Our 36 V rack UPS units of 1,500 to 2,200 VA don't run long enough for customers with slow server shutdowns.
We need a rackmount extended battery module that plugs into them, about 4,000 a year.

1. Energy: at least 450 Wh nominal. It works in parallel with the UPS's own 36 V sealed lead-acid string.
2. Current: 60 A at 36 V until the UPS cuts off. Up to eight modules may be chained, and a short anywhere in the chain must be cleared safely.
3. DC leads: UPS in, next module out, both at the rear. Our leads fit a keyed two-pole 75 A panel socket (opening 16 x 32 mm, two screws 44 mm apart).
4. Recharge to 90% within 5 hours of a full discharge. The UPS's charger has nothing to spare. Mains is 100 to 125 V through a standard C13 cord.
5. Rack: EIA-310, 2U, so under 88.9 mm high in a 450 mm opening. Depth at most 430 mm, with everything fixed to the rear. At most 24 kg with ears and rails.
6. Our ears and rails need M5 threads in both sides, at 45, 95, 150 and 200 mm behind the front face, 23 mm above and below mid-height, and one at 332 mm, 23 mm above.
7. It must also stand as a tower, on the same ears, with the brand name upright.
8. One person changes the batteries from the front, with the module in the rack and the UPS on mains. No lift over 9 kg.
9. The front cover comes off by hand at a pull of 15 to 40 N. Battery circuits behind it need a tool to reach.
10. Safety: reinforced insulation between mains and battery side, exposed metal within 0.1 ohm of the inlet's earth pin, IP20.
11. Indoors, 0 to 40 °C.
12. Cost aim: USD 290 ex works, batteries included.

# The design

**Six batteries in 2U**

The UPS fixes the chemistry. A lithium pack has a different voltage curve from the lead-acid string it would be tied to, so it would need a converter rated for 60 A, and USD 290 doesn't pay for that. I stay with sealed lead-acid.

For 450 Wh I first look at one string of three 12 V 12 Ah blocks. That gives 432 Wh, too little, and the usual block is about 95 mm on its thinnest side, too thick for 2U. The common 7 Ah block is 151 x 65 x 94 mm, 99 over its tabs. Standing, it doesn't fit under 88.9 mm. On its side it is 65 mm high. Six of them, as two strings of three, give 6 x 12 x 7 = 504 Wh.

All six on one carrier would weigh 6 x 2.3 = 13.8 kg, over the 9 kg lift. I split them into two cartridges, one string each: 6.9 kg of batteries, about 7.5 kg complete.

Three blocks one behind another would need about 297 mm of depth and leave 50 mm of width empty in each bay. Instead two lie lengthwise with their tabs facing a 12 mm wire channel, and the third lies across behind them. The tray is then 203 x 262 mm. Beside the third block there is a pocket, which takes the cartridge's plug and, above it, its fuse.

Two trays, a 1.2 mm divider and two guide rails leave 8.6 mm between each rail and the case side, room for the ends of the rack screws. The case comes out at 433 x 86.5 mm. Behind the cartridges a bulkhead closes the bays, and 78.6 mm remains for charger, fuses and sockets.

**A floor that may not sag into the next unit**

The case has 88.9 - 86.5 = 2.4 mm to spare in its slot. The floor carries 15 kg, 147 N. As a 1.2 mm strip 430 mm wide and 345 mm long it would sag about 15 mm with hinged edges and 3 mm with clamped ones. A 2 mm floor still gives about 3 mm if the edges act as hinges, and adds 0.9 kg. So I keep 1.2 mm and use the divider: a channel 84 mm high, screwed to floor and cover and spot welded to the bulkhead, which makes a deep beam of all of them. I estimate 0.45 mm in mid-bay, to be tested. The door keeps 1.05 mm from floor and cover, so it still comes out.

One gauge of galvanised steel serves the whole case. At 4,000 a year the large sheets are punched and bent on a press brake; their holes would need costly dies. Small repeated pieces such as the guide rails do get a die. Threads are drawn M3 collars or pressed-in nuts. The cover is flush with the sides and held by countersunk screws.

**Sixty amps from either direction**

Each string carries 30 A through its own 50 A fuse. For the outlets, one main fuse between strings and ports looks cheaper, but current from a chained module would pass from port to port without meeting it. So each port gets its own 70 A fuse to a common plus bar.

With about 80 milliohms in a string, a short draws 36 / 0.08 = 450 A from it, 0.9 kA from the module. For a chain of ten, two more than asked, I estimate 2.9 kA. The port fuses are a type that breaks 3 kA at 80 V DC.

The bars are copper, 14 x 2 mm. Beside an M5 stud, (14 - 5) x 2 = 18 mm² is left, so 60 A makes 3.3 A/mm². They are laser cut and tinned. A moulded block of glass-filled PBT carries them on the rear panel: the plus side faces a hatch, the minus bar lies on the block's far side, where a spanner in the hatch can't reach it. A plastic liner shields the hatch's steel edge. String leads are AWG10, port leads AWG6.

**Changing a cartridge**

The cover must come off by hand, yet the batteries must need a tool. One front can't do both, so there are two layers. A moulded PC-ABS grille snaps into a steel door, and the door is held by four M3 screws with a 2 mm hexagon socket. The grille's pull should lie at 20 to 35 N by estimate. The right-hand bezel stays on the door and carries a square logo plate that is pushed out from behind and turned for tower use.

A webbing strap draws each cartridge out, and the same pull parts its plug. Going in, the tray has 0.9 mm to the divider and 1.0 mm to the rail, too loose for a blind plug. A 4.2 mm pin in the floor runs into a 4.5 mm slot in the tray. The slot's narrow part reaches the pin 18 mm before home, and the plug halves meet at 14.7 mm, so the tray is centred first. The pin's head holds the tray down. Trays and lids are moulded ABS V0; three hollow posts in the lid clamp the batteries. Two rubber bumpers on the door press the cartridges against the bulkhead.

**Its own charger**

Putting back 90% needs 14 x 0.9 x 1.1 = 13.9 Ah, or 2.8 A over 5 hours. I choose 3.6 A at up to 43.4 V, 156 W. A mains-frequency transformer of that power would use up most of the mass I have left, so it is a switched flyback converter on a 160 x 70 mm board, with a gapped ETD39 core. A thermistor on the bulkhead trims the charge voltage, since the room ranges from 0 to 40 °C. About 24 W of heat is expected at full current. Two finned sinks and a 40 mm fan carry it off, with most of the air entering through 140 holes of 3.2 mm in the rear panel. The vents are also meant to keep hydrogen from collecting; their area has yet to be worked out against the batteries' gassing, above all for the right-hand bay, which has none in the door.

Batteries, connectors, fuses, fan, inlet, breaker and power semiconductors are bought catalogue types.

**Order of assembly**

Lap strips are welded into the base, and nuts and standoffs pressed in. Guide rails follow, then the bulkhead with the divider already welded on, then bay sockets and charger. The fuse block is wired at the bench, because its plus lugs end up hidden between block and panel, and goes in with the rear panel. Leads are latched and connected, then cover, port fuses and hatch cover are fitted. Cartridges, door and grille come last.

**Check against the brief**

1. Energy: met, 504 Wh.
2. Current: missed until the fuses surely clear a short anywhere in the chain. With both cartridges in, the bars carry 60 A at 3.3 A/mm². The port fuse next to the UPS carries it too, 86% of its 70 A; whether it holds that in a 40 °C room until a full chain runs down is to be worked out from the maker's derating curve, and if it doesn't, its rating must rise. Whether the batteries' push-on terminals stay cool enough at 30 A is to be tested, as is clearing a short; for a chain of ten the port fuse has only 0.1 kA in hand, and the blade fuse in a string, a type that usually breaks 1 kA, and the charge fuse, which breaks 1.5 kA, may have to clear more. All three must become types that break, with a clear margin, the worst short the chain can send through each, from both sides at once for the string and charge fuses, which is still to be worked out; they may be larger and dearer, and whether they fit in lid, fuse block and rear panel is to be checked.
3. DC leads: met, two keyed 75 A sockets.
4. Recharge: 13.9 / 3.6 = 3.9 hours plus the taper at the end; to be tested.
5. Rack: met. 433 x 86.5 mm, 386 mm deep over the breaker's button, 21.6 kg with the rack kit.
6. Ears and rails: met, nine M5 nuts a side at the places given.
7. Tower: cover and floor have two M5 nuts each for the ears, and the logo turns; how steadily it stands on them is to be tested.
8. Battery change: met, about 7.5 kg a cartridge, 8 kg with the heaviest batteries.
9. Cover pull: to be tested. Tool for the batteries: met.
10. Insulation, earth resistance and finger test: to be tested.
11. Temperature: to be tested, as are the charger's emissions.
12. Cost: not costed. Lead-acid, one sheet gauge, few dies and catalogue connectors serve it.

Some weak spots remain. With one cartridge out, the other would carry 60 A through a 50 A fuse, 20% over, and through push-on terminals meant for far less, if the mains failed and the UPS's own string gave nothing; so batteries are changed only while the mains are up. A power cut midway or a dead string can still bring this about, so the string fuse also needs a lower rating, above 30 A, that is shown by test to carry a string's share until the UPS cuts off, yet to open at 60 A before the terminals overheat; the module then drops out. The AWG6 port leads bend at about 10 mm, far tighter than cable makers usually advise. They must be rerouted within the maker's limit or give way to insulated flat braid; whether the space behind the bulkhead allows it is to be worked out. Changing a port fuse means taking out both cartridges and unplugging everything first.

The model below still has the weaker fuses and the tightly bent port leads. I won't release it until both are put right.

design.py (build123d, millimetres) builds the pieces and their assembly, and ends with product, the parts list, where each made piece names the folder of its shop programs. Its other words: bodies: what moves as one, the first standing still; joins: how the copies of a body hold; joints: a tree, each at 0 in the pose drawn; after: joints that move first; holds_by: the pair that keeps a setting, or hand, or load; stops: copies that meet at the end of a range; order: each copy with the way it comes from, and how far; show: about six seconds of the product at work; comes_out: pulls right out; in_place: wound, tied or threaded where it sits; limbs: a latch, tab or flap that bends as part of its piece; yearly: how many are made in a year; spec: the ratings, loads, sizes and flows of such a product; turn: leaves its place by turning; tools: tool points with their payload; harnesses: wires and cables with their ends, holds and runs, cut to length. Part 1 of 2:

FILE: design.py
"""2U extended battery module: 36 V, 14 Ah in two cartridges, with its own mains charger."""
from build123d import *


# Case. Its sheets share one origin, the middle of the lower front edge, and one set of screw places.
WIDTH, DEPTH, HEIGHT = 433, 375, 86.5  # EIA-310 2U bay: 450 x 88.9
SIDE, MID = WIDTH / 2, HEIGHT / 2
FRONT = 30  # depth of the bezels
T, BEND_R, RELIEF = 1.2, 1.2, 2
CORNER = BEND_R + T
SEAM_Z, LAP_SCREW_Z = 75, 79.5
NICK_Y = (42, 363)  # in the seam
LAP_L, LAP_Z = 303, (58, 84.3)  # strip behind the seam; M3 clinch nuts keep 4.8 to an edge
LAP_SCREW_Y = (60, 202.5, 345)
EAR_Y, EAR_PITCH, RAIL_HOLE_Y = (45, 95, 150, 200), 46, 332  # M5, for rack ears and rails
STAND_X, STAND_Y = -204, 196  # M5, for the ears used as tower feet
DIVIDER_SCREW_X, DIVIDER_SCREW_Y = -8, (55, 167.5, 280)
BULKHEAD_SCREW_X, BULKHEAD_SCREW_Y, BULKHEAD_SIDE_Y = (-204, -72, 72, 204), 302, 312
REAR_SCREW_X, REAR_SCREW_Y = (-162, 0, 162), 367
TAB_Z = (18, 68)  # rear tabs of the sides
FLANGE, FLANGE_X = 14, 211
M3, M3_CLEAR, M4, M5 = 3, 3.4, 4, 5
SINK_D, SINK_HOLE, CASE_SCREW_L, COLLAR_H = 5.4, 3.7, 4, 1.1  # undercut M3 head
M5_CLINCH, M3_CLINCH, STANDOFF_H = 6.4, 4.2, 12
BULKHEAD_Y, BAY_Y, DIVIDER_END, DIVIDER_TAB_H = 294, 42, 287, 38
JAMB, JAMB_Z = 11, ((24, 62.5), (5, SEAM_Z))
BAY_EDGE = SIDE - JAMB
BAY_X, GUIDE_H, GUIDE_SCREW_X = 103, 15, 198.5

# Battery door
DOOR_Y, DOOR_X, DOOR_H = FRONT - T, 214, 82
DOOR_FLANGE, DOOR_SCREW_X, FINGER_D = 9, 210, 24
BUMPER_X, BUMPER_D, BUMPER_H = 194, 10, 4  # squeezed 0.6 by the outer batteries
VENT_L, VENT_W, VENT_PITCH, VENT_Z, VENT_D = 20, 5, 9, 76, 3.2  # the round vents keep a test pin off the mains parts

# Bezels: face on z = 0, depth along +z, y down
SPLIT_X, SPLIT_GAP = 112, 0.2
GRILLE_X, BEZEL_X = (-SIDE, SPLIT_X - SPLIT_GAP / 2), (SPLIT_X + SPLIT_GAP / 2, SIDE)
WALL, FACE, DRAFT, EDGE = 2, 2.5, 0.6, 0.6
SLOT_W, SLOT_H, SLOT_DRAFT = 12.5, 4.8, 3
COLUMNS, ROWS, COLUMN_PITCH, ROW_PITCH = 21, 11, 15.5, 7.2
BEZEL_SLOT_X = 205.5
LABEL_COLUMNS, LABEL_DEPTH = 3, 0.5
NOTCH_X, NOTCH_R, NOTCH_DEPTH, NOTCH_RIM = -213.5, 13, 14, 2.5
TONGUE_Y, TONGUE_W, TONGUE_Z, TONGUE_L, TONGUE_H = 30, 12, 22, 5, 2.5
BITE_W, BITE_Z = 38, 22  # cut-out between the tongues
PEG_X, PEG_Y, PEG_W, PEG_T, PEG_END = 105, (-3.5 * ROW_PITCH, 2.5 * ROW_PITCH), 4.4, 2.4, 36
PEG_SLOT_X, PEG_SLOT_L = 103, 10  # room for the grille's swing
ARM_X, ARM_Y, ARM_W, ARM_END, CATCH_Y, CATCH_W, CATCH_L = -208.5, 3.5 * ROW_PITCH, 7, 36.5, 26.8, 5, 7.6
ARM = [(24, FACE), (26.4, FACE), (26.7, FRONT), (28.2, FRONT + 1.5), (28.1, FRONT + 2), (26, ARM_END), (24.5, ARM_END)]
RIB_X, RIB_Z, BLADE_W, BLADE_END = sum(GRILLE_X) / 2 - 8.5 * COLUMN_PITCH, 10.5, 16, 33
CAGE, CAGE_L = 5.5, 10  # room for the captive door screws to back out
LOGO_X, LOGO, LOGO_GAP = 155.5, 78, 0.3
SOCKET, SOCKET_END, CLIP_W, CLIP_T, BARB = 36, 13, 12, 1.4, 0.6
WELL_PITCH, WELL_D, WELL_FLOOR = (56, 40), 8.4, 2.5

# Cartridge: origin under the middle of the tray's front edge
CELL_L, CELL_W, CELL_H = 151, 65, 94  # 12 V 7 Ah block
POLE_X, POLE_PITCH, POLE_H = -63, 45, 4.6
SPADE_W, SPADE_T, SPADE_L = 6.35, 0.8, 9  # push-on tab 6.3
TRAY_W, TRAY_L, TRAY_WALL, TRAY_RIM, TRAY_RIB = 203, 262, 1.4, 12, 3
RUNNER_H, RUNNER_PITCH, RUNNER_L, CHANNEL = 4.3, 54, 246, 12
LEAD_IN, LEAD_L, LID_RIM, SKID_H = 3.5, 12, 8, 9.6  # the lid's skids run 1.2 under the cover
POST_D, POST_WALL, CROSS_Y = 8, 1.2, 159.5
LID_POSTS = [(0, 9), (-89, CROSS_Y), (89, CROSS_Y)]  # they also shut the ends of the wire channels
TRAY_Y, DECK = BULKHEAD_Y - TRAY_L - 0.1, RUNNER_H + WALL
CELL_INSET, CELL_PLAY = TRAY_WALL + 0.1, 1.5  # batteries lie against the rim, and vary by 1
PLUG_W, PLUG_L, PLUG_H, PLUG_LAP = 36.5, 48, 16, 14.7  # forklift plug 50 A
PLUG_X, PLUG_HOLES, PLUG_HOLE_Y, POLES = -75, 19, -33, 16
PLUG_Z = STANDOFF_H + PLUG_H / 2
SOCKET_TOP = T + PLUG_Z + PLUG_H / 2
LOCATOR_Y, LOCATOR_H, LOCATOR_SLOT, MOUTH_W, MOUTH_L = 236, 8, 4.5, 10, 8
BOSS_D, BOSS_H, PILOT, PILOT_L, TAPPING_CLEAR = 6.4, 9, 2.3, 9.5, 3.1  # for 2.9 tapping screws
STAY_W, STAY_L, STAY_H = 32, 23, 13
INLINE_W, INLINE_L, INLINE_T, INLINE_Y, INLINE_EAR = 36, 48, 18, 250, 6  # the string's fuse holder
STRAP_X, STRAP_W, STRAP_T, STRAP_Y, FOLD_Y, FOLD_H = -64, 20, 1, -0.8, (25, 40, 50), 4
STRAP_LOW, STRAP_HIGH, STRAP_END = RUNNER_H - STRAP_T / 2, DECK + CELL_W + WALL + STRAP_T / 2, CROSS_Y + STRAP_W
STRAP = [(STRAP_END, STRAP_LOW), (STRAP_Y, STRAP_LOW), (STRAP_Y, STRAP_HIGH),
         *[(FOLD_Y[k], STRAP_HIGH + level * FOLD_H) for k, level in ((1, 0), (1, 1), (0, 1), (0, 2), (2, 2))],
         (FOLD_Y[2] + 2 * FOLD_H, STRAP_HIGH), (STRAP_END, STRAP_HIGH)]

# Fuse block: x across, y up, z toward the rear panel. Plus and link bars lie on its ribs, the minus bar on its back.
BLOCK_X, BLOCK_W, BLOCK_L, BLOCK_T, BLOCK_H, BLOCK_DEPTH = -75, 110, 64, 2.5, 9, 26.5
BAR_W, BAR_T, FUSE_PITCH, FUSE_T = 14, 2, 30, 0.8  # strip fuse 30, M5
FUSE_X, FUSE_Y, LUG_X, LUG_T, CHARGE_DROP = 12, 48, 42, 1, 19
PLUS_Y, LINK_Y, LINK_X = FUSE_Y - FUSE_PITCH / 2, FUSE_Y + FUSE_PITCH / 2, (FUSE_X + LUG_X) / 2
MINUS_Y = LINK_Y - POLES
PLUS_STUDS = [(-LUG_X, 0), (0, -CHARGE_DROP), (LUG_X, 0)]
MINUS_STUDS = [(-LUG_X, 0), (0, 0), (LUG_X, 0), (-LUG_X, BAR_W), (LUG_X, BAR_W)]
LINER_W, LINER_H, FENCE_T, BAR_PILOT_L = 68, 56, 2.4, 8
BLOCK_POSTS = [Pos(0, FUSE_Y) * at for at in GridLocations(100, 54, 2, 2)]

# Rear panel and bulkhead, places as (x, z)
BREAKER, INLET, EARTH, FAN, HOLDER, AIR_INLET = (187, 67), (155, 67), (128, 67), (80, 58), (-2, 15), (170, 31)
AIR_PITCH, AIR_HOLES = 4.5, (14, 10)
SENSOR, TIE, TIE_W, TIE_H = (-30, 58), (28, 58), 19, 4
BAY_VENT_X = (PLUG_X - BAY_X, PLUG_X + BAY_X, 145, 187)
PORTS = [(BLOCK_X + dx, LINK_Y - POLES / 2) for dx in (110, -110)]
PORT_W, PORT_H, PORT_IN, PORT_FLANGE, PORT_HOLES = 16, 32, 36, 3, 44
INLET_W, INLET_H, INLET_IN = 27.5, 20, 17  # cut-out for IEC 60320 C14
INLET_PINS = {"L": (-7, -2), "N": (7, -2), "PE": (0, 2)}
BUSH_D, BUSH_FLAT = 12, 5  # of breaker and fuse holder
BREAKER_IN, BREAKER_TABS, HOLDER_IN, HOLDER_TABS = 30, 16, 26, 8
FAN_W, FAN_T, FAN_HOLES, FAN_BORE, GUARD_WIRE = 40, 20, 32, 37, 1.6
HATCH, HATCH_HOLES = (BLOCK_X, FUSE_Y), 80
TAB_SCREW_X, TAB_SCREW_PITCH = 208, 34

# Charger: origin under the middle of the board
BOARD_AT, BOARD_L, BOARD_W, BOARD_T, BOARD_HOLES = (130, 334), 160, 70, 1.6, (150, 42)
FILM = 0.5
COOLER_W, COOLER_H, COOLER_BASE, COOLER_HOLES, TAP_DEPTH = 30, 40, 6, 22, 8
FINS, FIN_L, FIN_T = 6, 8, 2
SWITCH_AT, RECTIFIER_AT = (22, -4), (-36, 2)
LEG_PITCH, LEG_BACK, LEG_HOLE, CHIP_T, CHIP_HOLE_Z = 5.45, 2.5, 1.5, 5, 19  # TO-3PF
BRIDGE_AT, BRIDGE_PITCH = (54.5, 5), 5.08  # GBU
CORE_W, CORE_H, CORE_T, WINDOW_D, WINDOW_H, AIR_GAP = 39, 19.8, 12.5, 30, 14.4, 1  # ETD39
BORE, TUBE_D, CHEEK_D, CHEEK_T, BOBBIN_L = 13, 15.2, 29, 1.2, 28.2  # ETD39 bobbin
COIL_X, COIL_Z = -12, BOARD_T + CORE_H
PIN_X, PIN_D, PIN_L, PIN_HEAD_D, PIN_HEAD_H, PIN_GRIP, PIN_HOLE = 15, 1, 10, 1.6, 0.5, 2.8, 1.3
PINS = [(PIN_X, y) for y in (-9, -3, 3, 9)] + [(-PIN_X, y) for y in (9, -9)]
LAYERS = (TUBE_D / 2, 8.5, 8.7, 9.1, 9.4, 11.2, 11.5, 12.4, 12.7)  # radii; the secondary lies between the primary's halves
COIL_END, MARGIN = BOBBIN_L / 2 - CHEEK_T, 3.2  # the margin keeps mains wire 7.5 from the battery side's pins

ON = (Align.CENTER, Align.CENTER, Align.MIN)
UNDER = (Align.CENTER, Align.CENTER, Align.MAX)
BOTH = (-1, 1)
UP, DOWN, LEFT, RIGHT, FORE, AFT = (0, 0, 1), (0, 0, -1), (-1, 0, 0), (1, 0, 0), (0, -1, 0), (0, 1, 0)


# Places on the outside of the case, with z pointing out
def top(x, y):
    return Pos(x, y, HEIGHT)


def bottom(x, y):
    return Pos(x, y, 0) * Rot(180, 0, 0)


def side(hand, y, z):
    return Pos(hand * SIDE, y, z) * Rot(0, hand * 90, 0)


def rear(x, z, y=DEPTH):
    return Plane((x, y, z), x_dir=LEFT, z_dir=AFT).location


INSIDE = Pos(0, 0, -T) * Rot(180, 0, 0)
DIVIDER_TOP, DIVIDER_FOOT = ([face(DIVIDER_SCREW_X, y) for y in DIVIDER_SCREW_Y] for face in (top, bottom))
BULKHEAD_TOP, BULKHEAD_FOOT = ([face(x, BULKHEAD_SCREW_Y) for x in BULKHEAD_SCREW_X] for face in (top, bottom))
REAR_TOP, REAR_FOOT = ([face(x, REAR_SCREW_Y) for x in REAR_SCREW_X] for face in (top, bottom))
BULKHEAD_END = [side(1, BULKHEAD_SIDE_Y, MID)]
GUIDE_FOOT = [bottom(hand * GUIDE_SCREW_X, y) for hand in BOTH for y in DIVIDER_SCREW_Y[::2]]
LAP_SCREWS = [side(hand, y, LAP_SCREW_Z) for hand in BOTH for y in LAP_SCREW_Y]
BASE_SCREWS = DIVIDER_FOOT + GUIDE_FOOT + BULKHEAD_FOOT + BULKHEAD_END + REAR_FOOT
COVER_SCREWS = DIVIDER_TOP + BULKHEAD_TOP + REAR_TOP + LAP_SCREWS
EAR_HOLES = [(y, MID + row * EAR_PITCH / 2) for y in EAR_Y for row in BOTH] + [(RAIL_HOLE_Y, MID + EAR_PITCH / 2)]
SIDE_NUTS = [side(hand, y, z) for hand in BOTH for y, z in EAR_HOLES]
TOP_NUTS = [top(STAND_X, STAND_Y + end * EAR_PITCH / 2) for end in BOTH]
FLOOR_NUTS = [bottom(STAND_X + EAR_Y[1] - EAR_Y[0], STAND_Y + end * EAR_PITCH / 2) for end in BOTH]  # for the other ear's second pair of holes
TAB_SCREWS = [rear(0, MID) * at for at in GridLocations(2 * TAB_SCREW_X, TAB_SCREW_PITCH, 2, 2)]
PORT_SCREWS = [rear(*port) * Pos(0, end * PORT_HOLES / 2) for port in PORTS for end in BOTH]
HATCH_SCREWS = [rear(*HATCH) * Pos(end * HATCH_HOLES / 2, 0) for end in BOTH]
FAN_SCREWS = [rear(*FAN) * at for at in GridLocations(FAN_HOLES, FAN_HOLES, 2, 2)]
DOOR_SCREWS = [Pos(hand * DOOR_SCREW_X, DOOR_Y, MID + end * 2 * ROW_PITCH) * Rot(90, 0, 0) for hand in BOTH for end in BOTH]
FASCIA = Pos(0, 0, MID) * Rot(-90, 0, 0)
WELLS = [Pos(LOGO_X, 0) * at for at in GridLocations(*WELL_PITCH, 2, 2)]
BEZEL_SCREWS = [FASCIA * well * Pos(0, 0, DOOR_Y) * Rot(180, 0, 0) for well in WELLS]
BAYS = [Pos(hand * BAY_X, TRAY_Y, T) for hand in (1, -1)]
CELLS = [
    Plane((-CHANNEL / 2 - CELL_H, CELL_INSET + CELL_L / 2, DECK + CELL_W / 2), x_dir=FORE, z_dir=RIGHT).location,
    Plane((CHANNEL / 2 + CELL_H, CELL_INSET + CELL_L / 2, DECK + CELL_W / 2), x_dir=AFT, z_dir=LEFT).location,
    Plane((CHANNEL / 2 + CELL_H - LEAD_IN - CELL_L / 2, TRAY_L - CELL_INSET, DECK + CELL_W / 2), x_dir=LEFT, z_dir=FORE).location,
]
PLUG = Pos(PLUG_X, TRAY_L, PLUG_Z)
BAY_SOCKET = PLUG * Pos(0, -PLUG_LAP) * Rot(180, 0, 0)
PLUG_SCREWS = [Pos(PLUG_X + hand * PLUG_HOLES / 2, TRAY_L + PLUG_HOLE_Y) for hand in BOTH]
SOCKET_POSTS = [bay * at * Pos(0, -2 * PLUG_HOLE_Y - PLUG_LAP, -T) for bay in BAYS for at in PLUG_SCREWS]
LOCATORS = [bay * Pos(PLUG_X, LOCATOR_Y, -T) for bay in BAYS]
LID = Pos(0, 0, DECK + CELL_W) * Rot(0, 180, 0)
INLINE = LID * Pos(-PLUG_X, INLINE_Y)
STRAP_SCREWS = [Pos(STRAP_X, CROSS_Y, STRAP_LOW - STRAP_T / 2) * Rot(180, 0, 0), Pos(STRAP_X, CROSS_Y, STRAP_HIGH + STRAP_T / 2)]
BLOCK = rear(BLOCK_X, 0, DEPTH - T - BLOCK_DEPTH)
PLUS_BAR, MINUS_BAR = Pos(0, PLUS_Y, BLOCK_H), Pos(0, MINUS_Y) * Rot(180, 0, 0)
LINK_BARS = [Pos(hand * LINK_X, LINK_Y, BLOCK_H) for hand in BOTH]
BAR_SCREWS = [copper * Pos(hand * LINK_X, 0) for copper in (PLUS_BAR, MINUS_BAR) for hand in BOTH] + LINK_BARS
LUG_STUDS = [*[PLUS_BAR * Pos(at) for at in PLUS_STUDS], *[MINUS_BAR * Pos(at) for at in MINUS_STUDS], *[Pos(hand * LUG_X, LINK_Y, BLOCK_H) for hand in BOTH]]
FUSE_STUDS = [Pos(hand * FUSE_X, y, BLOCK_H) for y in (PLUS_Y, LINK_Y) for hand in BOTH]
BOARD = Pos(*BOARD_AT, STANDOFF_H)
BOARD_POSTS = [Pos(*BOARD_AT) * at for at in GridLocations(*BOARD_HOLES, 2, 2)]
CHIPS = [Pos(*SWITCH_AT, BOARD_T) * Rot(0, 0, -90), Pos(*RECTIFIER_AT, BOARD_T) * Rot(0, 0, 90)]
COOLERS = [chip * Pos(0, LEG_BACK) for chip in CHIPS]
COOLER_FEET = [Pos(hand * COOLER_HOLES / 2, COOLER_BASE / 2) for hand in BOTH]
LEGS = [(-LEG_PITCH, 0, LEG_PITCH), (-LEG_PITCH, LEG_PITCH)]
BRIDGE, BRIDGE_LEGS = Pos(*BRIDGE_AT, BOARD_T), list(GridLocations(BRIDGE_PITCH, 0, 4, 1))
COIL = BOARD * Pos(COIL_X, 0, COIL_Z)


# Features that several pieces share
def across(y):
    """A section plane at y, drawn in (x, z), that extrudes toward the front."""
    return Plane.XZ.offset(-y)


def folded(plane, outside, length):
    """A bent strip, its metal to the left of the line `outside`."""
    with BuildPart() as strip:
        with BuildSketch(plane):
            with BuildLine():
                Polyline(outside)
                offset(amount=T, side=Side.LEFT, kind=Kind.INTERSECTION)
            make_face()
        extrude(amount=length, dir=plane.z_dir)
        for corner in outside[1:-1]:
            for nearest, radius in ((1, BEND_R), (0, CORNER)):
                edges = strip.edges().filter_by(Axis(plane.origin, plane.z_dir))
                fillet(edges.sort_by_distance(plane.from_local_coords(corner))[nearest], radius)
    return strip.part


def holes(places, d, depth=T):
    with Locations(places):
        Cylinder(d / 2, depth, align=UNDER, mode=Mode.SUBTRACT)


def windows(places, width, height):
    with Locations(places):
        Box(width, height, T, align=UNDER, mode=Mode.SUBTRACT)


def countersinks(places):
    holes(places, SINK_HOLE)
    with Locations(places):
        Cone(M3 / 2, SINK_D / 2, (SINK_D - M3) / 2, align=UNDER, mode=Mode.SUBTRACT)


def collars(places, below=T):
    """Drawn collars, tapped M3, in the sheet that starts `below` under each place."""
    places = [at * Pos(0, 0, -below) for at in places]
    with Locations(places):
        Cylinder((M3 + T) / 2, T + COLLAR_H, align=UNDER)
    holes(places, M3, T + COLLAR_H)


def pilots(places, depth=PILOT_L):
    """Drafted holes for tapping screws."""
    with Locations(places):
        Cone(PILOT / 2 - 0.05, PILOT / 2 + 0.05, depth, align=UNDER, mode=Mode.SUBTRACT)


def bush_section(play=0):
    """A panel bush with a flat, so that it can't turn."""
    with BuildSketch() as section:
        Circle(BUSH_D / 2 + play)
        split(bisect_by=across(BUSH_FLAT + play))
    return section.sketch


def bezel_block(span, inset=0, start=0):
    """The drafted outside of a bezel; with an inset, its hollow."""
    with BuildPart() as block:
        with Locations((sum(span) / 2, 0, FRONT)):
            Box(span[1] - span[0] - 2 * inset, HEIGHT - 2 * inset, FRONT - start, align=UNDER)
        draft(block.faces().filter_by(Axis.Z, reverse=True), Plane.XY.offset(FRONT), -DRAFT)
        if inset:
            fillet(block.edges().filter_by_position(Axis.Z, 0, FRONT - 1), WALL / 4)
    return block.part


def bezel_shell(span, cutouts):
    """A hollow bezel. Cut-outs (y, width, z) in its wall at the split are open to the back; the last one clears the door."""
    with BuildPart() as shell:
        add(bezel_block(span))
        chamfer(shell.faces().sort_by(Axis.Z)[0].edges(), EDGE)
        add(bezel_block(span, WALL, FACE), mode=Mode.SUBTRACT)
        with BuildSketch(Plane.YZ.offset(SPLIT_X)):
            for y, width, z in cutouts:
                with Locations((y, FRONT)):
                    Trapezoid(width, FRONT - z, 90 + SLOT_DRAFT, align=(Align.CENTER, Align.MAX))
        extrude(amount=2 * WALL, both=True, mode=Mode.SUBTRACT)
    return shell.part


def finger_notch():
    with BuildPart() as notch:
        with BuildSketch():
            with Locations((NOTCH_X - NOTCH_R / 2, 0)):
                SlotCenterToCenter(NOTCH_R, 2 * NOTCH_R)
        extrude(amount=NOTCH_DEPTH, taper=1)
    return notch.part


# Sheet steel
def make_base():
    with BuildPart() as base:
        add(folded(across(DEPTH), [(-SIDE, SEAM_Z), (-SIDE, 0), (SIDE, 0), (SIDE, SEAM_Z)], DEPTH - FRONT))
        windows([side(hand, y, SEAM_Z) for hand in BOTH for y in NICK_Y], RELIEF, 2 * RELIEF)
        # jambs for the door and tabs for the rear panel; the right jamb needs a relief at the corner
        for hand, (z0, z1) in zip(BOTH, JAMB_Z):
            root = FRONT + CORNER + T
            with Locations((hand * SIDE, FRONT, (z0 + z1) / 2)):
                Box(2 * (CORNER + T), 2 * (root - FRONT), z1 - z0 + 2 * (RELIEF if hand < 0 else z0), mode=Mode.SUBTRACT)
            jamb = folded(Plane.XY.offset(z0), [(SIDE - JAMB, FRONT), (SIDE, FRONT), (SIDE, root)], z1 - z0)
            root = DEPTH - CORNER - 2 * T
            with Locations((hand * SIDE, DEPTH, sum(TAB_Z) / 2)):
                Box(2 * T, 2 * (DEPTH - root), TAB_Z[1] - TAB_Z[0] + 2 * RELIEF, mode=Mode.SUBTRACT)
            tab = folded(Plane.XY.offset(TAB_Z[0]), [(SIDE, root), (SIDE, DEPTH - T), (SIDE - FLANGE, DEPTH - T)], TAB_Z[1] - TAB_Z[0])
            add([flange if hand > 0 else flange.mirror(Plane.YZ) for flange in (jamb, tab)])
        countersinks(BASE_SCREWS)
        collars(TAB_SCREWS)
        holes(DOOR_SCREWS, M3_CLINCH, 2 * T)
        holes(SIDE_NUTS + FLOOR_NUTS, M5_CLINCH)
        holes([at * Pos(0, 0, T) for at in SOCKET_POSTS + BOARD_POSTS + LOCATORS], M3_CLINCH)
    return base.part


def make_lap_strip():
    """x runs along the seam, y up."""
    with BuildPart() as strip:
        with BuildSketch():
            with Locations((LAP_SCREW_Y[1], sum(LAP_Z) / 2)):
                RectangleRounded(LAP_L, LAP_Z[1] - LAP_Z[0], 2)
            with Locations([(y, LAP_SCREW_Z) for y in LAP_SCREW_Y]):
                Circle(M3_CLINCH / 2, mode=Mode.SUBTRACT)
            with Locations(EAR_HOLES):
                Circle(5, mode=Mode.SUBTRACT)
        extrude(amount=T)
    return strip.part


def make_cover():
    with BuildPart() as cover:
        add(folded(across(DEPTH), [(SIDE, SEAM_Z), (SIDE, HEIGHT), (-SIDE, HEIGHT), (-SIDE, SEAM_Z)], DEPTH - FRONT))
        countersinks(COVER_SCREWS)
        holes(TOP_NUTS, M5_CLINCH)
    return cover.part


def make_divider():
    """Welded to the bulkhead by its tab, it is the web of a beam that carries the middle of the floor."""
    section = [(-FLANGE, T), (T / 2, T), (T / 2, HEIGHT - T), (-FLANGE, HEIGHT - T)]
    tab = [(T / 2, DIVIDER_END), (T / 2, BULKHEAD_Y), (-FLANGE, BULKHEAD_Y)]
    with BuildPart() as divider:
        add(folded(across(DIVIDER_END), section, DIVIDER_END - BAY_Y))
        add(folded(Plane.XY.offset(MID - DIVIDER_TAB_H / 2), tab, DIVIDER_TAB_H))
        collars(DIVIDER_TOP + DIVIDER_FOOT)
    return divider.part


def make_guide_rail():
    end, heel = 2 * DIVIDER_SCREW_Y[1] - BAY_Y, BAY_EDGE + T
    with BuildPart() as rail:
        add(folded(across(end), [(heel - FLANGE, T), (heel, T), (heel, GUIDE_H)], end - BAY_Y))
        collars(GUIDE_FOOT[2:])
        holes(Pos(GUIDE_SCREW_X, DIVIDER_SCREW_Y[1], 2 * T), M4)  # for the die's pilot
    return rail.part


def make_bulkhead():
    """The cartridges' rear stop."""
    toe, back = BULKHEAD_Y + FLANGE, BULKHEAD_Y + T
    with BuildPart() as bulkhead:
        add(folded(Plane.YZ.offset(-FLANGE_X), [(toe, HEIGHT - T), (BULKHEAD_Y, HEIGHT - T), (BULKHEAD_Y, T), (toe, T)], 2 * FLANGE_X))
        end = [(FLANGE_X, BULKHEAD_Y), (SIDE - T, BULKHEAD_Y), (SIDE - T, BULKHEAD_SIDE_Y + FLANGE / 2)]
        ear = folded(Plane.XY.offset(MID - FLANGE), end, 2 * FLANGE)
        add(ear)
        collars(BULKHEAD_TOP + BULKHEAD_FOOT + BULKHEAD_END)
        windows([rear(hand * BAY_X + PLUG_X, T + PLUG_Z, back) for hand in BOTH], PLUG_W + 1.5, PLUG_H + 2)
        with BuildSketch(across(back)):  # vents
            with Locations([(x, VENT_Z) for x in BAY_VENT_X]):
                SlotOverall(PLUG_W, VENT_W)
        extrude(amount=T, mode=Mode.SUBTRACT)
        holes(rear(*SENSOR, back), M4)
    return bulkhead.part


def make_socket_stay():
    """Leads the force of plugging from the top of a bay socket into the bulkhead."""
    back, level = BULKHEAD_Y + T, SOCKET_TOP
    with BuildPart() as stay:
        add(folded(Plane.YZ.offset(-STAY_W / 2), [(back, level + STAY_H), (back, level), (back + STAY_L, level)], STAY_W))
        holes([(hand * PLUG_HOLES / 2, SOCKET_POSTS[0].position.Y, level + T) for hand in BOTH], 3.8)
    return stay.part


def make_socket_shelf():
    """Lies on two standoffs and gives a bay socket a flat seat."""
    with BuildPart() as shelf:
        with BuildSketch():
            RectangleRounded(STAY_W, STAY_L, 2)
            with GridLocations(PLUG_HOLES, 0, 2, 1):
                Circle(1.6, mode=Mode.SUBTRACT)
        extrude(amount=T)
    return shelf.part


def make_rear_panel():
    toe, bush_hole = DEPTH - FLANGE, bush_section(0.1)
    with BuildPart() as panel:
        add(folded(Plane.YZ.offset(-FLANGE_X), [(toe, T), (DEPTH, T), (DEPTH, HEIGHT - T), (toe, HEIGHT - T)], 2 * FLANGE_X))
        with Locations(rear(0, MID)):
            Box(WIDTH - 3, HEIGHT - 2 * (CORNER + 2 * T), T, align=UNDER)
        collars(REAR_TOP + REAR_FOOT)
        collars(PORT_SCREWS + HATCH_SCREWS, below=0)
        holes(TAB_SCREWS, M3_CLEAR)
        holes(FAN_SCREWS, 4.5)
        holes(rear(*EARTH), M4)
        with BuildSketch(rear(*BREAKER), rear(*HOLDER)):
            add(bush_hole)
        extrude(amount=-T, mode=Mode.SUBTRACT)
        holes([BLOCK * at * Pos(0, 0, BLOCK_DEPTH + T) for at in BLOCK_POSTS], M3_CLEAR)
        windows(rear(*INLET), INLET_W, INLET_H)
        windows(rear(*HATCH), LINER_W + 0.4, LINER_H + 0.4)
        windows([rear(*port) for port in PORTS], PORT_W + 0.5, PORT_H + 0.5)
        holes(rear(*FAN), FAN_BORE)
        holes([rear(*AIR_INLET) * at for at in GridLocations(AIR_PITCH, AIR_PITCH, *AIR_HOLES)], VENT_D)
    return panel.part


def make_battery_door():
    """A channel that is screwed to both jambs and keeps the cartridges in."""
    low, high, toe = MID - DOOR_H / 2, MID + DOOR_H / 2, DOOR_Y + DOOR_FLANGE
    with BuildPart() as door:
        add(folded(Plane.YZ.offset(-DOOR_X), [(toe, high), (DOOR_Y, high), (DOOR_Y, low), (toe, low)], 2 * DOOR_X))
        holes(DOOR_SCREWS, M3_CLEAR)
        with BuildSketch(across(FRONT)):
            with Locations((ARM_X, MID)), GridLocations(0, 2 * CATCH_Y - CATCH_W, 1, 2):
                Rectangle(CATCH_L, CATCH_W)
            with Locations([(PEG_SLOT_X, MID - y) for y in PEG_Y]):
                Rectangle(PEG_SLOT_L, PEG_T)
            with Locations((RIB_X, MID)):
                Rectangle(2 * WALL, BLADE_W + 0.4)
            with Locations((LOGO_X, MID)):  # a finger pushes the logo plate out through it
                Circle(FINGER_D / 2)
            with Locations((-BAY_X, MID)), GridLocations(VENT_PITCH, VENT_L + VENT_W, 13, 2):  # vents
                SlotOverall(VENT_L, VENT_W, rotation=90)
        extrude(amount=T, mode=Mode.SUBTRACT)
        collars(BEZEL_SCREWS, below=0)
    return door.part


def make_fuse_cover():
    with BuildPart() as cover:
        with BuildSketch():
            RectangleRounded(HATCH_HOLES + 12, LINER_H + 8, 4)
            with GridLocations(HATCH_HOLES, 0, 2, 1):
                Circle(M3_CLEAR / 2, mode=Mode.SUBTRACT)
        extrude(amount=T)
    return cover.part


# Front mouldings
def make_grille():
    columns = [sum(GRILLE_X) / 2 + (k - COLUMNS // 2) * COLUMN_PITCH for k in range(COLUMNS)]
    rows = [(k - ROWS // 2) * ROW_PITCH for k in range(ROWS)]
    label = [(x, rows[-1]) for x in columns[-LABEL_COLUMNS:]]
    notched = [(columns[0], y) for y in rows if abs(y) < NOTCH_R + NOTCH_RIM]
    with BuildPart() as slot:
        with BuildSketch():
            Rectangle(SLOT_W, SLOT_H)
        extrude(amount=FACE, taper=SLOT_DRAFT)
    with BuildPart() as arm:
        with BuildSketch(Plane.YZ.offset(ARM_X)):
            Polygon(*ARM, align=None)
        extrude(amount=ARM_W / 2, both=True)
        draft(arm.faces().filter_by(Axis.X), Plane.XY.offset(FACE), DRAFT)
    with BuildPart() as blade:
        with BuildSketch(Plane.YZ.offset(RIB_X)):
            Polygon((0, FACE), (MID - WALL / 2, FACE), (MID - WALL / 2, RIB_Z), (BLADE_W / 2, DOOR_Y - 0.5), (BLADE_W / 2, BLADE_END - 2),
                    (BLADE_W / 2 - 1.2, BLADE_END), (0, BLADE_END), align=None)
            mirror(about=Plane.YZ)
        extrude(amount=WALL / 2, both=True)
        draft(blade.faces().filter_by(Axis.X), Plane.XY.offset(FACE), DRAFT)
    with BuildPart() as grille:
        add(bezel_shell(GRILLE_X, [(0, BITE_W, BITE_Z), (0, DOOR_H + 0.4, DOOR_Y - 0.2)]))
        with BuildSketch():
            with Locations(notched[0], notched[-1]):
                Rectangle(SLOT_W, SLOT_H)
            with Locations((NOTCH_X, 0)):
                Circle(NOTCH_R + NOTCH_RIM, mode=Mode.SUBTRACT)
        extrude(amount=FACE, taper=SLOT_DRAFT, mode=Mode.SUBTRACT)
        with Locations(label[1]):
            Box((LABEL_COLUMNS - 1) * COLUMN_PITCH + SLOT_W, SLOT_H, LABEL_DEPTH, align=ON, mode=Mode.SUBTRACT)
        add(finger_notch(), mode=Mode.SUBTRACT)
        # tongues that hook into the right bezel
        with BuildSketch(Plane.YZ.offset(GRILLE_X[1] - SPLIT_GAP)):
            with Locations([(hand * TONGUE_Y, TONGUE_Z + TONGUE_L / 2) for hand in BOTH]):
                Rectangle(TONGUE_W, TONGUE_L)
        extrude(amount=TONGUE_H + SPLIT_GAP)
        chamfer(grille.edges().filter_by(Axis.Y).group_by(Axis.X)[-1], EDGE)
        # pegs that find the door's slots
        with BuildSketch(Plane.XY.offset(FACE)):
            with Locations([(PEG_X, y) for y in PEG_Y]):
                Rectangle(PEG_W, PEG_T)
        extrude(amount=PEG_END - FACE, taper=DRAFT)
        fillet(grille.edges().filter_by(Axis.Y).group_by(Axis.Z)[-1], 1.5)
        # webs from the pegs to the wall
        with BuildSketch(Plane.XY.offset(FACE)), Locations([(PEG_X, y) for y in PEG_Y]):
            Rectangle(GRILLE_X[1] - WALL / 2 - PEG_X, 1.6, align=(Align.MIN, Align.CENTER))
        extrude(amount=BITE_Z - WALL - FACE, taper=DRAFT)
        # a blade holds the left end in the door, and ribs brace the roots of the snap arms
        add([blade.part, arm.part, arm.part.mirror(Plane.XZ)])
        with BuildSketch(Plane((RIB_X, 0, FACE))), GridLocations(0, 2 * ARM_Y, 1, 2):
            Rectangle(RIB_X + SIDE - WALL / 2, WALL, align=(Align.MAX, Align.CENTER))
        extrude(amount=RIB_Z - FACE, taper=DRAFT)
        with Locations([(x, y) for x in columns for y in rows if (x, y) not in label + notched]):
            add(slot, mode=Mode.SUBTRACT)
    return grille.part


def make_right_bezel():
    seat = LOGO + 2 * LOGO_GAP
    pockets = [(hand * TONGUE_Y, TONGUE_W + 1.6, TONGUE_Z - 0.2) for hand in BOTH]
    with BuildPart() as bezel:
        add(bezel_shell(BEZEL_X, pockets + [(0, DOOR_H + 0.4, DOOR_Y)]))
        with BuildSketch():
            with Locations((BEZEL_SLOT_X, 0)), GridLocations(0, ROW_PITCH, 1, ROWS):
                Rectangle(SLOT_W, SLOT_H)
        extrude(amount=FACE, taper=SLOT_DRAFT, mode=Mode.SUBTRACT)
        # sunk seat of the logo plate, with a square socket so that it can be turned for tower use
        with Locations((LOGO_X, 0, WALL)):
            Box(seat + 2 * WALL, seat + 2 * WALL, WALL, align=ON)
            Box(seat, seat, WALL, align=UNDER, mode=Mode.SUBTRACT)
        with BuildSketch(Plane((LOGO_X, 0, WALL))):
            Rectangle(SOCKET + 2 * WALL, SOCKET + 2 * WALL)
        extrude(amount=SOCKET_END - WALL, taper=DRAFT)
        with BuildSketch(Plane((LOGO_X, 0, WALL))):
            Rectangle(SOCKET, SOCKET)
        extrude(amount=SOCKET_END - WALL, taper=DRAFT, mode=Mode.SUBTRACT)
        # ribs keep the door's right screws captive; their 2 mm key passes the slot between
        with BuildSketch(Plane((SIDE - WALL / 2, 0, FACE))), GridLocations(0, 4 * ROW_PITCH, 1, 2), GridLocations(0, ROW_PITCH, 1, 2):
            Rectangle(CAGE_L, WALL, align=(Align.MAX, Align.CENTER))
        extrude(amount=DOOR_Y - CAGE - FACE, taper=DRAFT)
        # screw wells down to the door
        with BuildSketch(Plane.XY.offset(WALL)), Locations(WELLS):
            Circle(WELL_D / 2 + WALL)
        extrude(amount=DOOR_Y - WALL, taper=1)
        with BuildSketch(Plane.XY.offset(WALL)), Locations(WELLS):
            Circle(WELL_D / 2)
        extrude(amount=DOOR_Y - WALL - WELL_FLOOR, taper=1, mode=Mode.SUBTRACT)
        holes([well * Pos(0, 0, DOOR_Y) for well in WELLS], M3_CLEAR, WELL_FLOOR)
    return bezel.part


def make_logo_plate():
    """Its barbs are ramped both ways, so that it can be pushed out from behind and turned."""
    back = SOCKET / 2 - 0.2
    with BuildPart() as clip:
        with BuildSketch(Plane.XZ):
            Polygon((back - CLIP_T, WALL), (back, WALL), (back, SOCKET_END), (back + BARB, SOCKET_END + 0.4),
                    (back - 0.3, SOCKET_END + 3), (back - CLIP_T + 0.2, SOCKET_END + 3), align=None)
        extrude(amount=CLIP_W / 2, both=True)
        draft(clip.faces().filter_by(Axis.Y), Plane.XY.offset(WALL), 1)
    with BuildPart() as plate:
        Box(LOGO, LOGO, WALL, align=ON)
        draft(plate.faces().filter_by(Axis.Z, reverse=True), Plane.XY.offset(WALL), -1)
        chamfer(plate.faces().sort_by(Axis.Z)[0].edges(), LOGO_GAP)
        with PolarLocations(0, 2):
            add(clip.part)
    return plate.part


# Cartridge
def cartridge_shell(rim_h, runner_h):
    """What tray and lid share: a deck under z = 0, a rim that narrows at the rear, and ramped runners."""
    half = [(TRAY_W / 2, 0), (TRAY_W / 2, TRAY_L - LEAD_L), (TRAY_W / 2 - LEAD_IN, TRAY_L)]
    with BuildSketch() as outline:
        Polygon(*half, *[(-x, y) for x, y in reversed(half)], align=None)
        inside = offset(amount=-TRAY_WALL, mode=Mode.PRIVATE)
        fillet(outline.vertices(), TRAY_WALL)
    with BuildPart() as runner:
        with BuildSketch(Plane.YZ), Locations((TRAY_L / 2, -WALL)):
            Polygon((RUNNER_L / 2, 0), (-RUNNER_L / 2, 0), (LEAD_L - RUNNER_L / 2, -runner_h), (RUNNER_L / 2 - LEAD_L, -runner_h), align=None)
        extrude(amount=WALL / 2, both=True)
        draft(runner.faces().filter_by(Axis.X), Plane.XY.offset(-WALL), -1)
    with BuildPart() as shell:
        extrude(outline.sketch - inside, amount=rim_h)
        draft(shell.faces().filter_by(Axis.Z, reverse=True), Plane.XY, DRAFT)
        extrude(outline.sketch, amount=-WALL)
        with GridLocations(RUNNER_PITCH, 0, 4, 1):
            add(runner)
    return shell.part


def make_tray():
    with BuildPart() as tray:
        add(Pos(0, 0, DECK) * cartridge_shell(TRAY_RIM, RUNNER_H))
        # low ribs keep the batteries off the wire channels
        margin = CELL_INSET + CELL_PLAY + TRAY_WALL / 2
        pair_end, third, from_y = CELL_L + margin, TRAY_L - CELL_H - margin, (Align.CENTER, Align.MIN)
        with BuildSketch(Plane.XY.offset(DECK)):
            with Locations((0, 2 * POST_D)), GridLocations(CHANNEL - 2 * CELL_PLAY - TRAY_WALL, 0, 2, 1):
                Rectangle(TRAY_WALL, pair_end - 2 * POST_D, align=from_y)
            with Locations((0, pair_end), (0, third)):
                Rectangle(TRAY_W - TRAY_WALL, TRAY_WALL)
            with Locations([(TRAY_W / 2 - LEAD_IN - x, third) for x in (TRAY_WALL / 2, pair_end)]):
                Rectangle(TRAY_WALL, TRAY_L - LEAD_L - third, align=from_y)
        extrude(amount=TRAY_RIB)
        # ribs, bosses and a gap in the rim for the plug
        seat = PLUG_Z - PLUG_H / 2
        with BuildSketch(Plane.XY.offset(DECK)), Locations(PLUG_SCREWS):
            Circle(BOSS_D / 2)
        extrude(amount=seat - DECK, taper=1)
        with BuildSketch(Plane.XY.offset(RUNNER_H)), Locations(PLUG_SCREWS):
            Circle(BOSS_D / 2)
        extrude(amount=-3, taper=1)
        with BuildSketch(Plane((PLUG_X, TRAY_L - PLUG_L / 2, DECK))), GridLocations(PLUG_HOLES, 0, 2, 1):
            Rectangle(TRAY_WALL, PLUG_L - 3 * WALL)
        extrude(amount=seat - DECK, taper=1)
        pilots([at * Pos(0, 0, seat) for at in PLUG_SCREWS])
        with BuildSketch(across(TRAY_L)), Locations((PLUG_X, DECK)):
            Trapezoid(PLUG_W + 2, TRAY_RIM + 1, 95, align=from_y)
        extrude(amount=WALL, mode=Mode.SUBTRACT)
        # this slot finds the headed pin in the floor before the plug meets its socket
        with BuildSketch(Plane((PLUG_X, TRAY_L, DECK))):
            SlotCenterToCenter(2 * (TRAY_L - LOCATOR_Y + 1), LOCATOR_SLOT, rotation=90)
            Polygon((MOUTH_W / 2, 0), (-MOUTH_W / 2, 0), (-LOCATOR_SLOT / 2, -MOUTH_L), (LOCATOR_SLOT / 2, -MOUTH_L), align=None)
        extrude(amount=-WALL, mode=Mode.SUBTRACT)
        # fixings of strap and lid
        with BuildSketch(Plane((STRAP_X, CROSS_Y, DECK))):
            Circle(BOSS_D / 2)
        extrude(amount=BOSS_H, taper=1)
        pilots(Pos(STRAP_X, CROSS_Y, RUNNER_H) * Rot(180, 0, 0))
        holes([(*at, DECK) for at in LID_POSTS], M3_CLEAR, WALL)
    return tray.part


def make_cartridge_lid():
    """Covers tabs and leads, and clamps the batteries to the tray by three hollow posts."""
    with BuildPart() as lid:
        add(cartridge_shell(LID_RIM, SKID_H))
        with BuildSketch(across(WALL)):  # clears the grille's upper peg
            Trapezoid(CHANNEL, LID_RIM + 1, 95, align=(Align.CENTER, Align.MIN))
        extrude(amount=WALL, mode=Mode.SUBTRACT)
        with BuildSketch(), Locations(LID_POSTS):
            Circle(POST_D / 2)
        extrude(amount=CELL_W, taper=DRAFT)
        with BuildSketch(Plane.XY.offset(-WALL)), Locations(LID_POSTS):
            Circle(POST_D / 2 - POST_WALL)
        extrude(amount=WALL + CELL_W - PILOT_L, taper=DRAFT, mode=Mode.SUBTRACT)
        with BuildSketch(), Locations((-STRAP_X, CROSS_Y), (-PLUG_X, INLINE_Y)):
            Circle(BOSS_D / 2)
        extrude(amount=BOSS_H, taper=1)
        pilots([*[Pos(*at, CELL_W) for at in LID_POSTS], Pos(-PLUG_X, INLINE_Y, BOSS_H), Pos(-STRAP_X, CROSS_Y, -WALL) * Rot(180, 0, 0)])
    return lid.part


def make_pull_strap():
    """Webbing from tray to lid; the fold on the lid draws out into a loop for four fingers."""
    with BuildPart() as strap:
        with BuildLine(Plane.YZ):
            FilletPolyline(STRAP, radius=1.5 * STRAP_T)
        with BuildSketch(across(STRAP_END)), Locations((0, STRAP_LOW)):
            Rectangle(STRAP_W, STRAP_T)
        sweep()
        with Locations((0, CROSS_Y)):
            Hole(M3 / 2)
    return strap.part


# Fuse block and bars
def liner_section(out=0):
    with BuildSketch() as section:
        RectangleRounded(LINER_W + 2 * out, LINER_H + 2 * out, WALL + 1 + out)
        RectangleRounded(LINER_W - 2 * WALL, LINER_H - 2 * WALL, 1, mode=Mode.SUBTRACT)
    return section.sketch


def make_fuse_block():
    fence = (BAR_W + FENCE_T) / 2 + 0.1
    with BuildPart() as block:
        # a wall under the hatch liner, so that a dropped nut stays in reach
        extrude(Pos(0, FUSE_Y, BLOCK_T) * liner_section(), amount=BLOCK_H - BLOCK_T)
        draft(block.faces().filter_by(Axis.Z, reverse=True), Plane.XY.offset(BLOCK_T), 1)
        with BuildSketch(), Locations((0, FUSE_Y)):
            RectangleRounded(BLOCK_W, BLOCK_L, 5)
        extrude(amount=BLOCK_T)
        # ribs under the bars, and fences that take the nuts' torque
        for rows, thick, height in (((PLUS_Y, LINK_Y), 1.8, BLOCK_H), ((LINK_Y - fence, LINK_Y + fence), FENCE_T, BLOCK_H + 1.5)):
            with BuildSketch(Plane.XY.offset(BLOCK_T)), Locations([(0, y) for y in rows]):
                Rectangle(2 * LUG_X + 6, thick)
            extrude(amount=height - BLOCK_T, taper=1)
        with BuildSketch(Plane.XY.offset(BLOCK_T)), Locations([(at.position.X, at.position.Y) for at in BAR_SCREWS]):
            Circle(BOSS_D / 2)
        extrude(amount=BLOCK_H - BLOCK_T, taper=1)
        pilots(BAR_SCREWS, BAR_PILOT_L)
        # hollow posts up to the rear panel
        with BuildSketch(Plane.XY.offset(BLOCK_T)), Locations(BLOCK_POSTS):
            Circle(POST_D / 2)
        extrude(amount=BLOCK_DEPTH - BLOCK_T, taper=1.5)
        with BuildSketch(), Locations(BLOCK_POSTS):
            Circle(POST_D / 2 - WALL)
        extrude(amount=BLOCK_DEPTH - PILOT_L - WALL, taper=1.5, mode=Mode.SUBTRACT)
        pilots([at * Pos(0, 0, BLOCK_DEPTH) for at in BLOCK_POSTS])
    return block.part


def make_hatch_liner():
    """Lines the hatch down to the bars: a tool on a fuse's nut can touch neither the case nor the minus bar."""
    with BuildPart() as liner:
        extrude(liner_section(), amount=BLOCK_DEPTH - BLOCK_H - BAR_T - WALL)
        draft(liner.faces().filter_by(Axis.Z, reverse=True), Plane.XY, DRAFT)
        extrude(liner_section(WALL), amount=-WALL)
        extrude(liner_section(), amount=-WALL - 1)
    return liner.part


def bar(studs, screws):
    """Flat copper, with holes for small-headed self-clinching M5 studs, and close ones for the screws that place it."""
    with BuildPart() as copper:
        with BuildSketch() as outline:
            Rectangle(2 * max(studs)[0] + BAR_W, BAR_W)
            for x, y in studs:
                with Locations((x, y / 2)):
                    Rectangle(BAR_W, BAR_W + abs(y))
            fillet(outline.vertices(), BAR_T)
            with Locations(studs):
                Circle(M5 / 2, mode=Mode.SUBTRACT)
            with GridLocations(2 * LINK_X, 0, screws, 1):
                Circle(TAPPING_CLEAR / 2, mode=Mode.SUBTRACT)
        extrude(amount=BAR_T)
    return copper.part


def make_plus_bar():
    return bar(PLUS_STUDS + [(hand * FUSE_X, 0) for hand in BOTH], 2)


def make_minus_bar():
    return bar(MINUS_STUDS, 2)


def make_link_bar():
    return bar([(x - LINK_X, 0) for x in (FUSE_X, LUG_X)], 1)


# Charger
def make_charger_board():
    with BuildPart() as board:
        Box(BOARD_L, BOARD_W, BOARD_T, align=ON)
        with GridLocations(*BOARD_HOLES, 2, 2):
            Hole(1.6)
        holes([cooler * foot for cooler in COOLERS for foot in COOLER_FEET], 3.2, BOARD_T)
        holes([chip * Pos(x, 0) for chip, legs in zip(CHIPS, LEGS) for x in legs], LEG_HOLE, BOARD_T)
        holes([BRIDGE * leg for leg in BRIDGE_LEGS], LEG_HOLE, BOARD_T)
        holes([(COIL_X + x, y, BOARD_T) for x, y in PINS], PIN_HOLE, BOARD_T)
    return board.part


def make_insulating_film():
    with BuildPart() as film:
        with BuildSketch():
            RectangleRounded(BOARD_L, DEPTH - BULKHEAD_Y - 2 * FLANGE - 2, 2)
            with GridLocations(*BOARD_HOLES, 2, 2):
                RectangleRounded(14, 14, 2, mode=Mode.SUBTRACT)
        extrude(amount=FILM)
    return film.part


def cooler_section():
    with BuildSketch() as section:
        Rectangle(COOLER_W, COOLER_BASE, align=(Align.CENTER, Align.MIN))
        with GridLocations((COOLER_W - FIN_T) / (FINS - 1), 0, FINS, 1):
            Rectangle(FIN_T, COOLER_BASE + FIN_L, align=(Align.CENTER, Align.MIN))
        fillet(section.vertices(), 0.6)
    return section.sketch


def make_heat_sink():
    with BuildPart() as sink:
        extrude(cooler_section(), amount=COOLER_H)
        holes([foot * Pos(0, 0, TAP_DEPTH) for foot in COOLER_FEET], M3, TAP_DEPTH)
        holes([foot * Pos(0, 0, TAP_DEPTH + 2) for foot in COOLER_FEET], 2.5, 2)
        holes(rear(0, CHIP_HOLE_Z, COOLER_BASE + 1), M3, COOLER_BASE + 1)
    return sink.part


def make_core_half():
    """Mating face on z = 0; the centre leg is ground back by half the air gap."""
    with BuildPart() as core:
        Box(CORE_T, CORE_W, CORE_H, align=ON)
        Cylinder(WINDOW_D / 2, WINDOW_H, align=ON, mode=Mode.SUBTRACT)
        with Locations((0, 0, AIR_GAP / 2)):
            Cylinder(CORE_T / 2 - 0.01, WINDOW_H, align=ON)
    return core.part


def make_bobbin():
    end = BOBBIN_L / 2
    with BuildPart() as bobbin:
        with BuildSketch(Plane.XZ):
            Polygon((BORE / 2, 0), (TUBE_D / 2, 0), (TUBE_D / 2, end - CHEEK_T), (CHEEK_D / 2, end - 1), (CHEEK_D / 2, end), (BORE / 2 + 0.15, end), align=None)
            mirror(about=Plane.XZ)
        revolve(axis=Axis.Z)
        # a pin rail at each side of the core, and a window for the leads
        with BuildSketch(Plane.XY.offset(-end)), GridLocations(2 * PIN_X - 6, 0, 2, 1):
            Rectangle(10, CHEEK_D)
        extrude(amount=1)
        with BuildSketch(Plane.XY.offset(-end)), GridLocations(2 * PIN_X, 0, 2, 1):
            Rectangle(4, CHEEK_D)
        extrude(amount=1 - PIN_GRIP, taper=2)
        with BuildSketch(Plane.XY.offset(-end)):
            with GridLocations(19.6, 0, 2, 1):
                Rectangle(5.6, 17)
            Circle(TUBE_D / 2 + 0.1, mode=Mode.SUBTRACT)
        extrude(amount=CHEEK_T, mode=Mode.SUBTRACT)
        holes([(*at, 1 - end) for at in PINS], PIN_D - 0.01, PIN_GRIP)
    return bobbin.part


def make_bobbin_pin():
    with BuildPart() as pin:
        Cylinder(PIN_D / 2, PIN_L, align=UNDER)
        Cylinder(PIN_HEAD_D / 2, PIN_HEAD_H, align=ON)
    return pin.part


def layer(k, start=-COIL_END, end=COIL_END):
    with BuildPart() as coil:
        with BuildSketch(Plane.XY.offset(start)):
            Circle(LAYERS[k + 1])
            Circle(LAYERS[k], mode=Mode.SUBTRACT)
        extrude(amount=end - start)
    return coil.part


def make_primary_winding():
    return layer(0)


def make_layer_tape():
    return layer(1)


def make_auxiliary_winding():
    return layer(2)


def make_barrier_tape():
    return layer(3)


def make_secondary_winding():
    return layer(4)


def make_outer_barrier_tape():
    return layer(5)


def make_margin_tape():
    return layer(6, end=MARGIN - COIL_END)


def make_outer_primary_winding():
    return layer(6, start=MARGIN - COIL_END)


def make_outer_wrap():
    return layer(7)

# Bought parts: outlines and mountings of usual catalogue types, without contacts or insides
def make_battery():
    with BuildPart() as battery:
        Box(CELL_L, CELL_W, CELL_H, align=ON)
        fillet(battery.edges().filter_by(Axis.Z), 3)
        with Locations([(POLE_X, pole * POLE_PITCH / 2, CELL_H + POLE_H + SPADE_T / 2) for pole in BOTH]):
            Box(SPADE_T, SPADE_W, POLE_H + SPADE_T, align=UNDER)
            Box(SPADE_L, SPADE_W, SPADE_T, align=(Align.MIN, Align.CENTER, Align.MAX))
    return battery.part


def make_plug():
    """Nose at y = 0; it laps over a like half turned upside down."""
    with BuildPart() as plug:
        Box(PLUG_W, PLUG_L, PLUG_H, align=(Align.CENTER, Align.MAX, Align.CENTER))
        Box(PLUG_W, 2 * PLUG_LAP + 1, PLUG_H, align=UNDER, mode=Mode.SUBTRACT)
        chamfer(plug.faces().sort_by(Axis.Y)[-1].edges(), 1.5)
        with Locations((0, PLUG_HOLE_Y)), GridLocations(PLUG_HOLES, 0, 2, 1):
            Hole(1.8)
    return plug.part


def make_port():
    with BuildPart() as port:
        with BuildSketch():
            RectangleRounded(PORT_W + 6, PORT_HOLES + 9, 3)
            with GridLocations(0, PORT_HOLES, 1, 2):
                Circle(M3_CLEAR / 2, mode=Mode.SUBTRACT)
        extrude(amount=PORT_FLANGE)
        Box(PORT_W, PORT_H, PORT_IN, align=UNDER)
        with Locations((2.5, 0, PORT_FLANGE)), GridLocations(0, POLES, 1, 2):
            Box(8, 13, 16, align=UNDER, mode=Mode.SUBTRACT)
    return port.part


def make_inlet():
    with BuildPart() as inlet:
        Box(INLET_W + 3, INLET_H + 3, 3, align=ON)
        Box(INLET_W - 0.2, INLET_H - 0.2, INLET_IN, align=UNDER)
        with BuildSketch(Plane.YZ), Locations((0, -T)):
            Trapezoid(INLET_H + 1, 5, 97, align=(Align.CENTER, Align.MAX))
        extrude(amount=4, both=True)
        with BuildSketch(Plane.XY.offset(3)) as mouth:
            Rectangle(24.5, 16.5)
            chamfer(mouth.vertices().group_by(Axis.Y)[-1], 5)
        extrude(amount=-17, mode=Mode.SUBTRACT)
        with Locations([(*at, -INLET_IN) for at in INLET_PINS.values()]):
            Box(2, 4, INLET_IN - 1, align=ON)
            Box(SPADE_T, SPADE_W, SPADE_L, align=UNDER)
    return inlet.part


def make_breaker():
    with BuildPart() as breaker:
        Box(29, 14, BREAKER_IN, align=UNDER)
        extrude(bush_section(), amount=8)
        Cylinder(3.5, 12, align=ON)
        with Locations((0, 0, -BREAKER_IN)), GridLocations(BREAKER_TABS, 0, 2, 1):
            Box(SPADE_T, SPADE_W, SPADE_L, align=UNDER)
    return breaker.part


def make_charge_fuse():
    with BuildPart() as holder:
        extrude(bush_section(), amount=-HOLDER_IN)
        Cylinder(7.5, 3, align=ON)
        Cylinder(5.5, 9, align=ON)
        with Locations((0, 0, -HOLDER_IN)), GridLocations(HOLDER_TABS, 0, 2, 1):
            Box(SPADE_T, SPADE_W, SPADE_L, align=UNDER)
    return holder.part


def make_string_fuse():
    with BuildPart() as holder:
        with Locations((0, -INLINE_EAR - INLINE_L / 2)):
            Box(INLINE_W, INLINE_L, INLINE_T, align=ON)
        fillet(holder.edges().filter_by(Axis.Y), 4)
        with Locations((0, 0, BOSS_H)):
            Box(2 * INLINE_EAR, 2 * INLINE_EAR, WALL, align=ON)
        Hole(M3_CLEAR / 2)
    return holder.part


def make_sensor():
    with BuildPart() as sensor:
        Cylinder(4, LUG_T, align=ON)
        Box(8, 4, LUG_T, align=(Align.MAX, Align.CENTER, Align.MIN))
        with Locations((-12, 0)):
            Box(10, 4, 4, align=ON)
        Hole(2.15)
    return sensor.part


def make_tie_mount():
    with BuildPart() as mount:
        Box(TIE_W, TIE_W, TIE_H, align=ON)
        with Locations((0, 0, TIE_H / 2)):
            Box(4, TIE_W, 1.5, mode=Mode.SUBTRACT)
    return mount.part


def make_fan_guard():
    with BuildPart() as guard:
        with BuildSketch():
            for radius in (17, 11.5, 6):
                Circle(radius)
                Circle(radius - GUARD_WIRE, mode=Mode.SUBTRACT)
            with PolarLocations(0, 2, 45, 180):
                Rectangle(FAN_W, GUARD_WIRE)
            with GridLocations(FAN_HOLES, FAN_HOLES, 2, 2):
                Circle(2.3 + GUARD_WIRE)
                Circle(2.3, mode=Mode.SUBTRACT)
        extrude(amount=GUARD_WIRE)
    return guard.part


def make_fan():
    with BuildPart() as fan:
        with BuildSketch():
            RectangleRounded(FAN_W, FAN_W, 3)
            Circle(FAN_BORE / 2, mode=Mode.SUBTRACT)
            Circle(10)
            with PolarLocations(14, 7):
                Rectangle(10, 2)
            with GridLocations(FAN_HOLES, FAN_HOLES, 2, 2):
                Circle(1.65, mode=Mode.SUBTRACT)
        extrude(amount=FAN_T)
    return fan.part
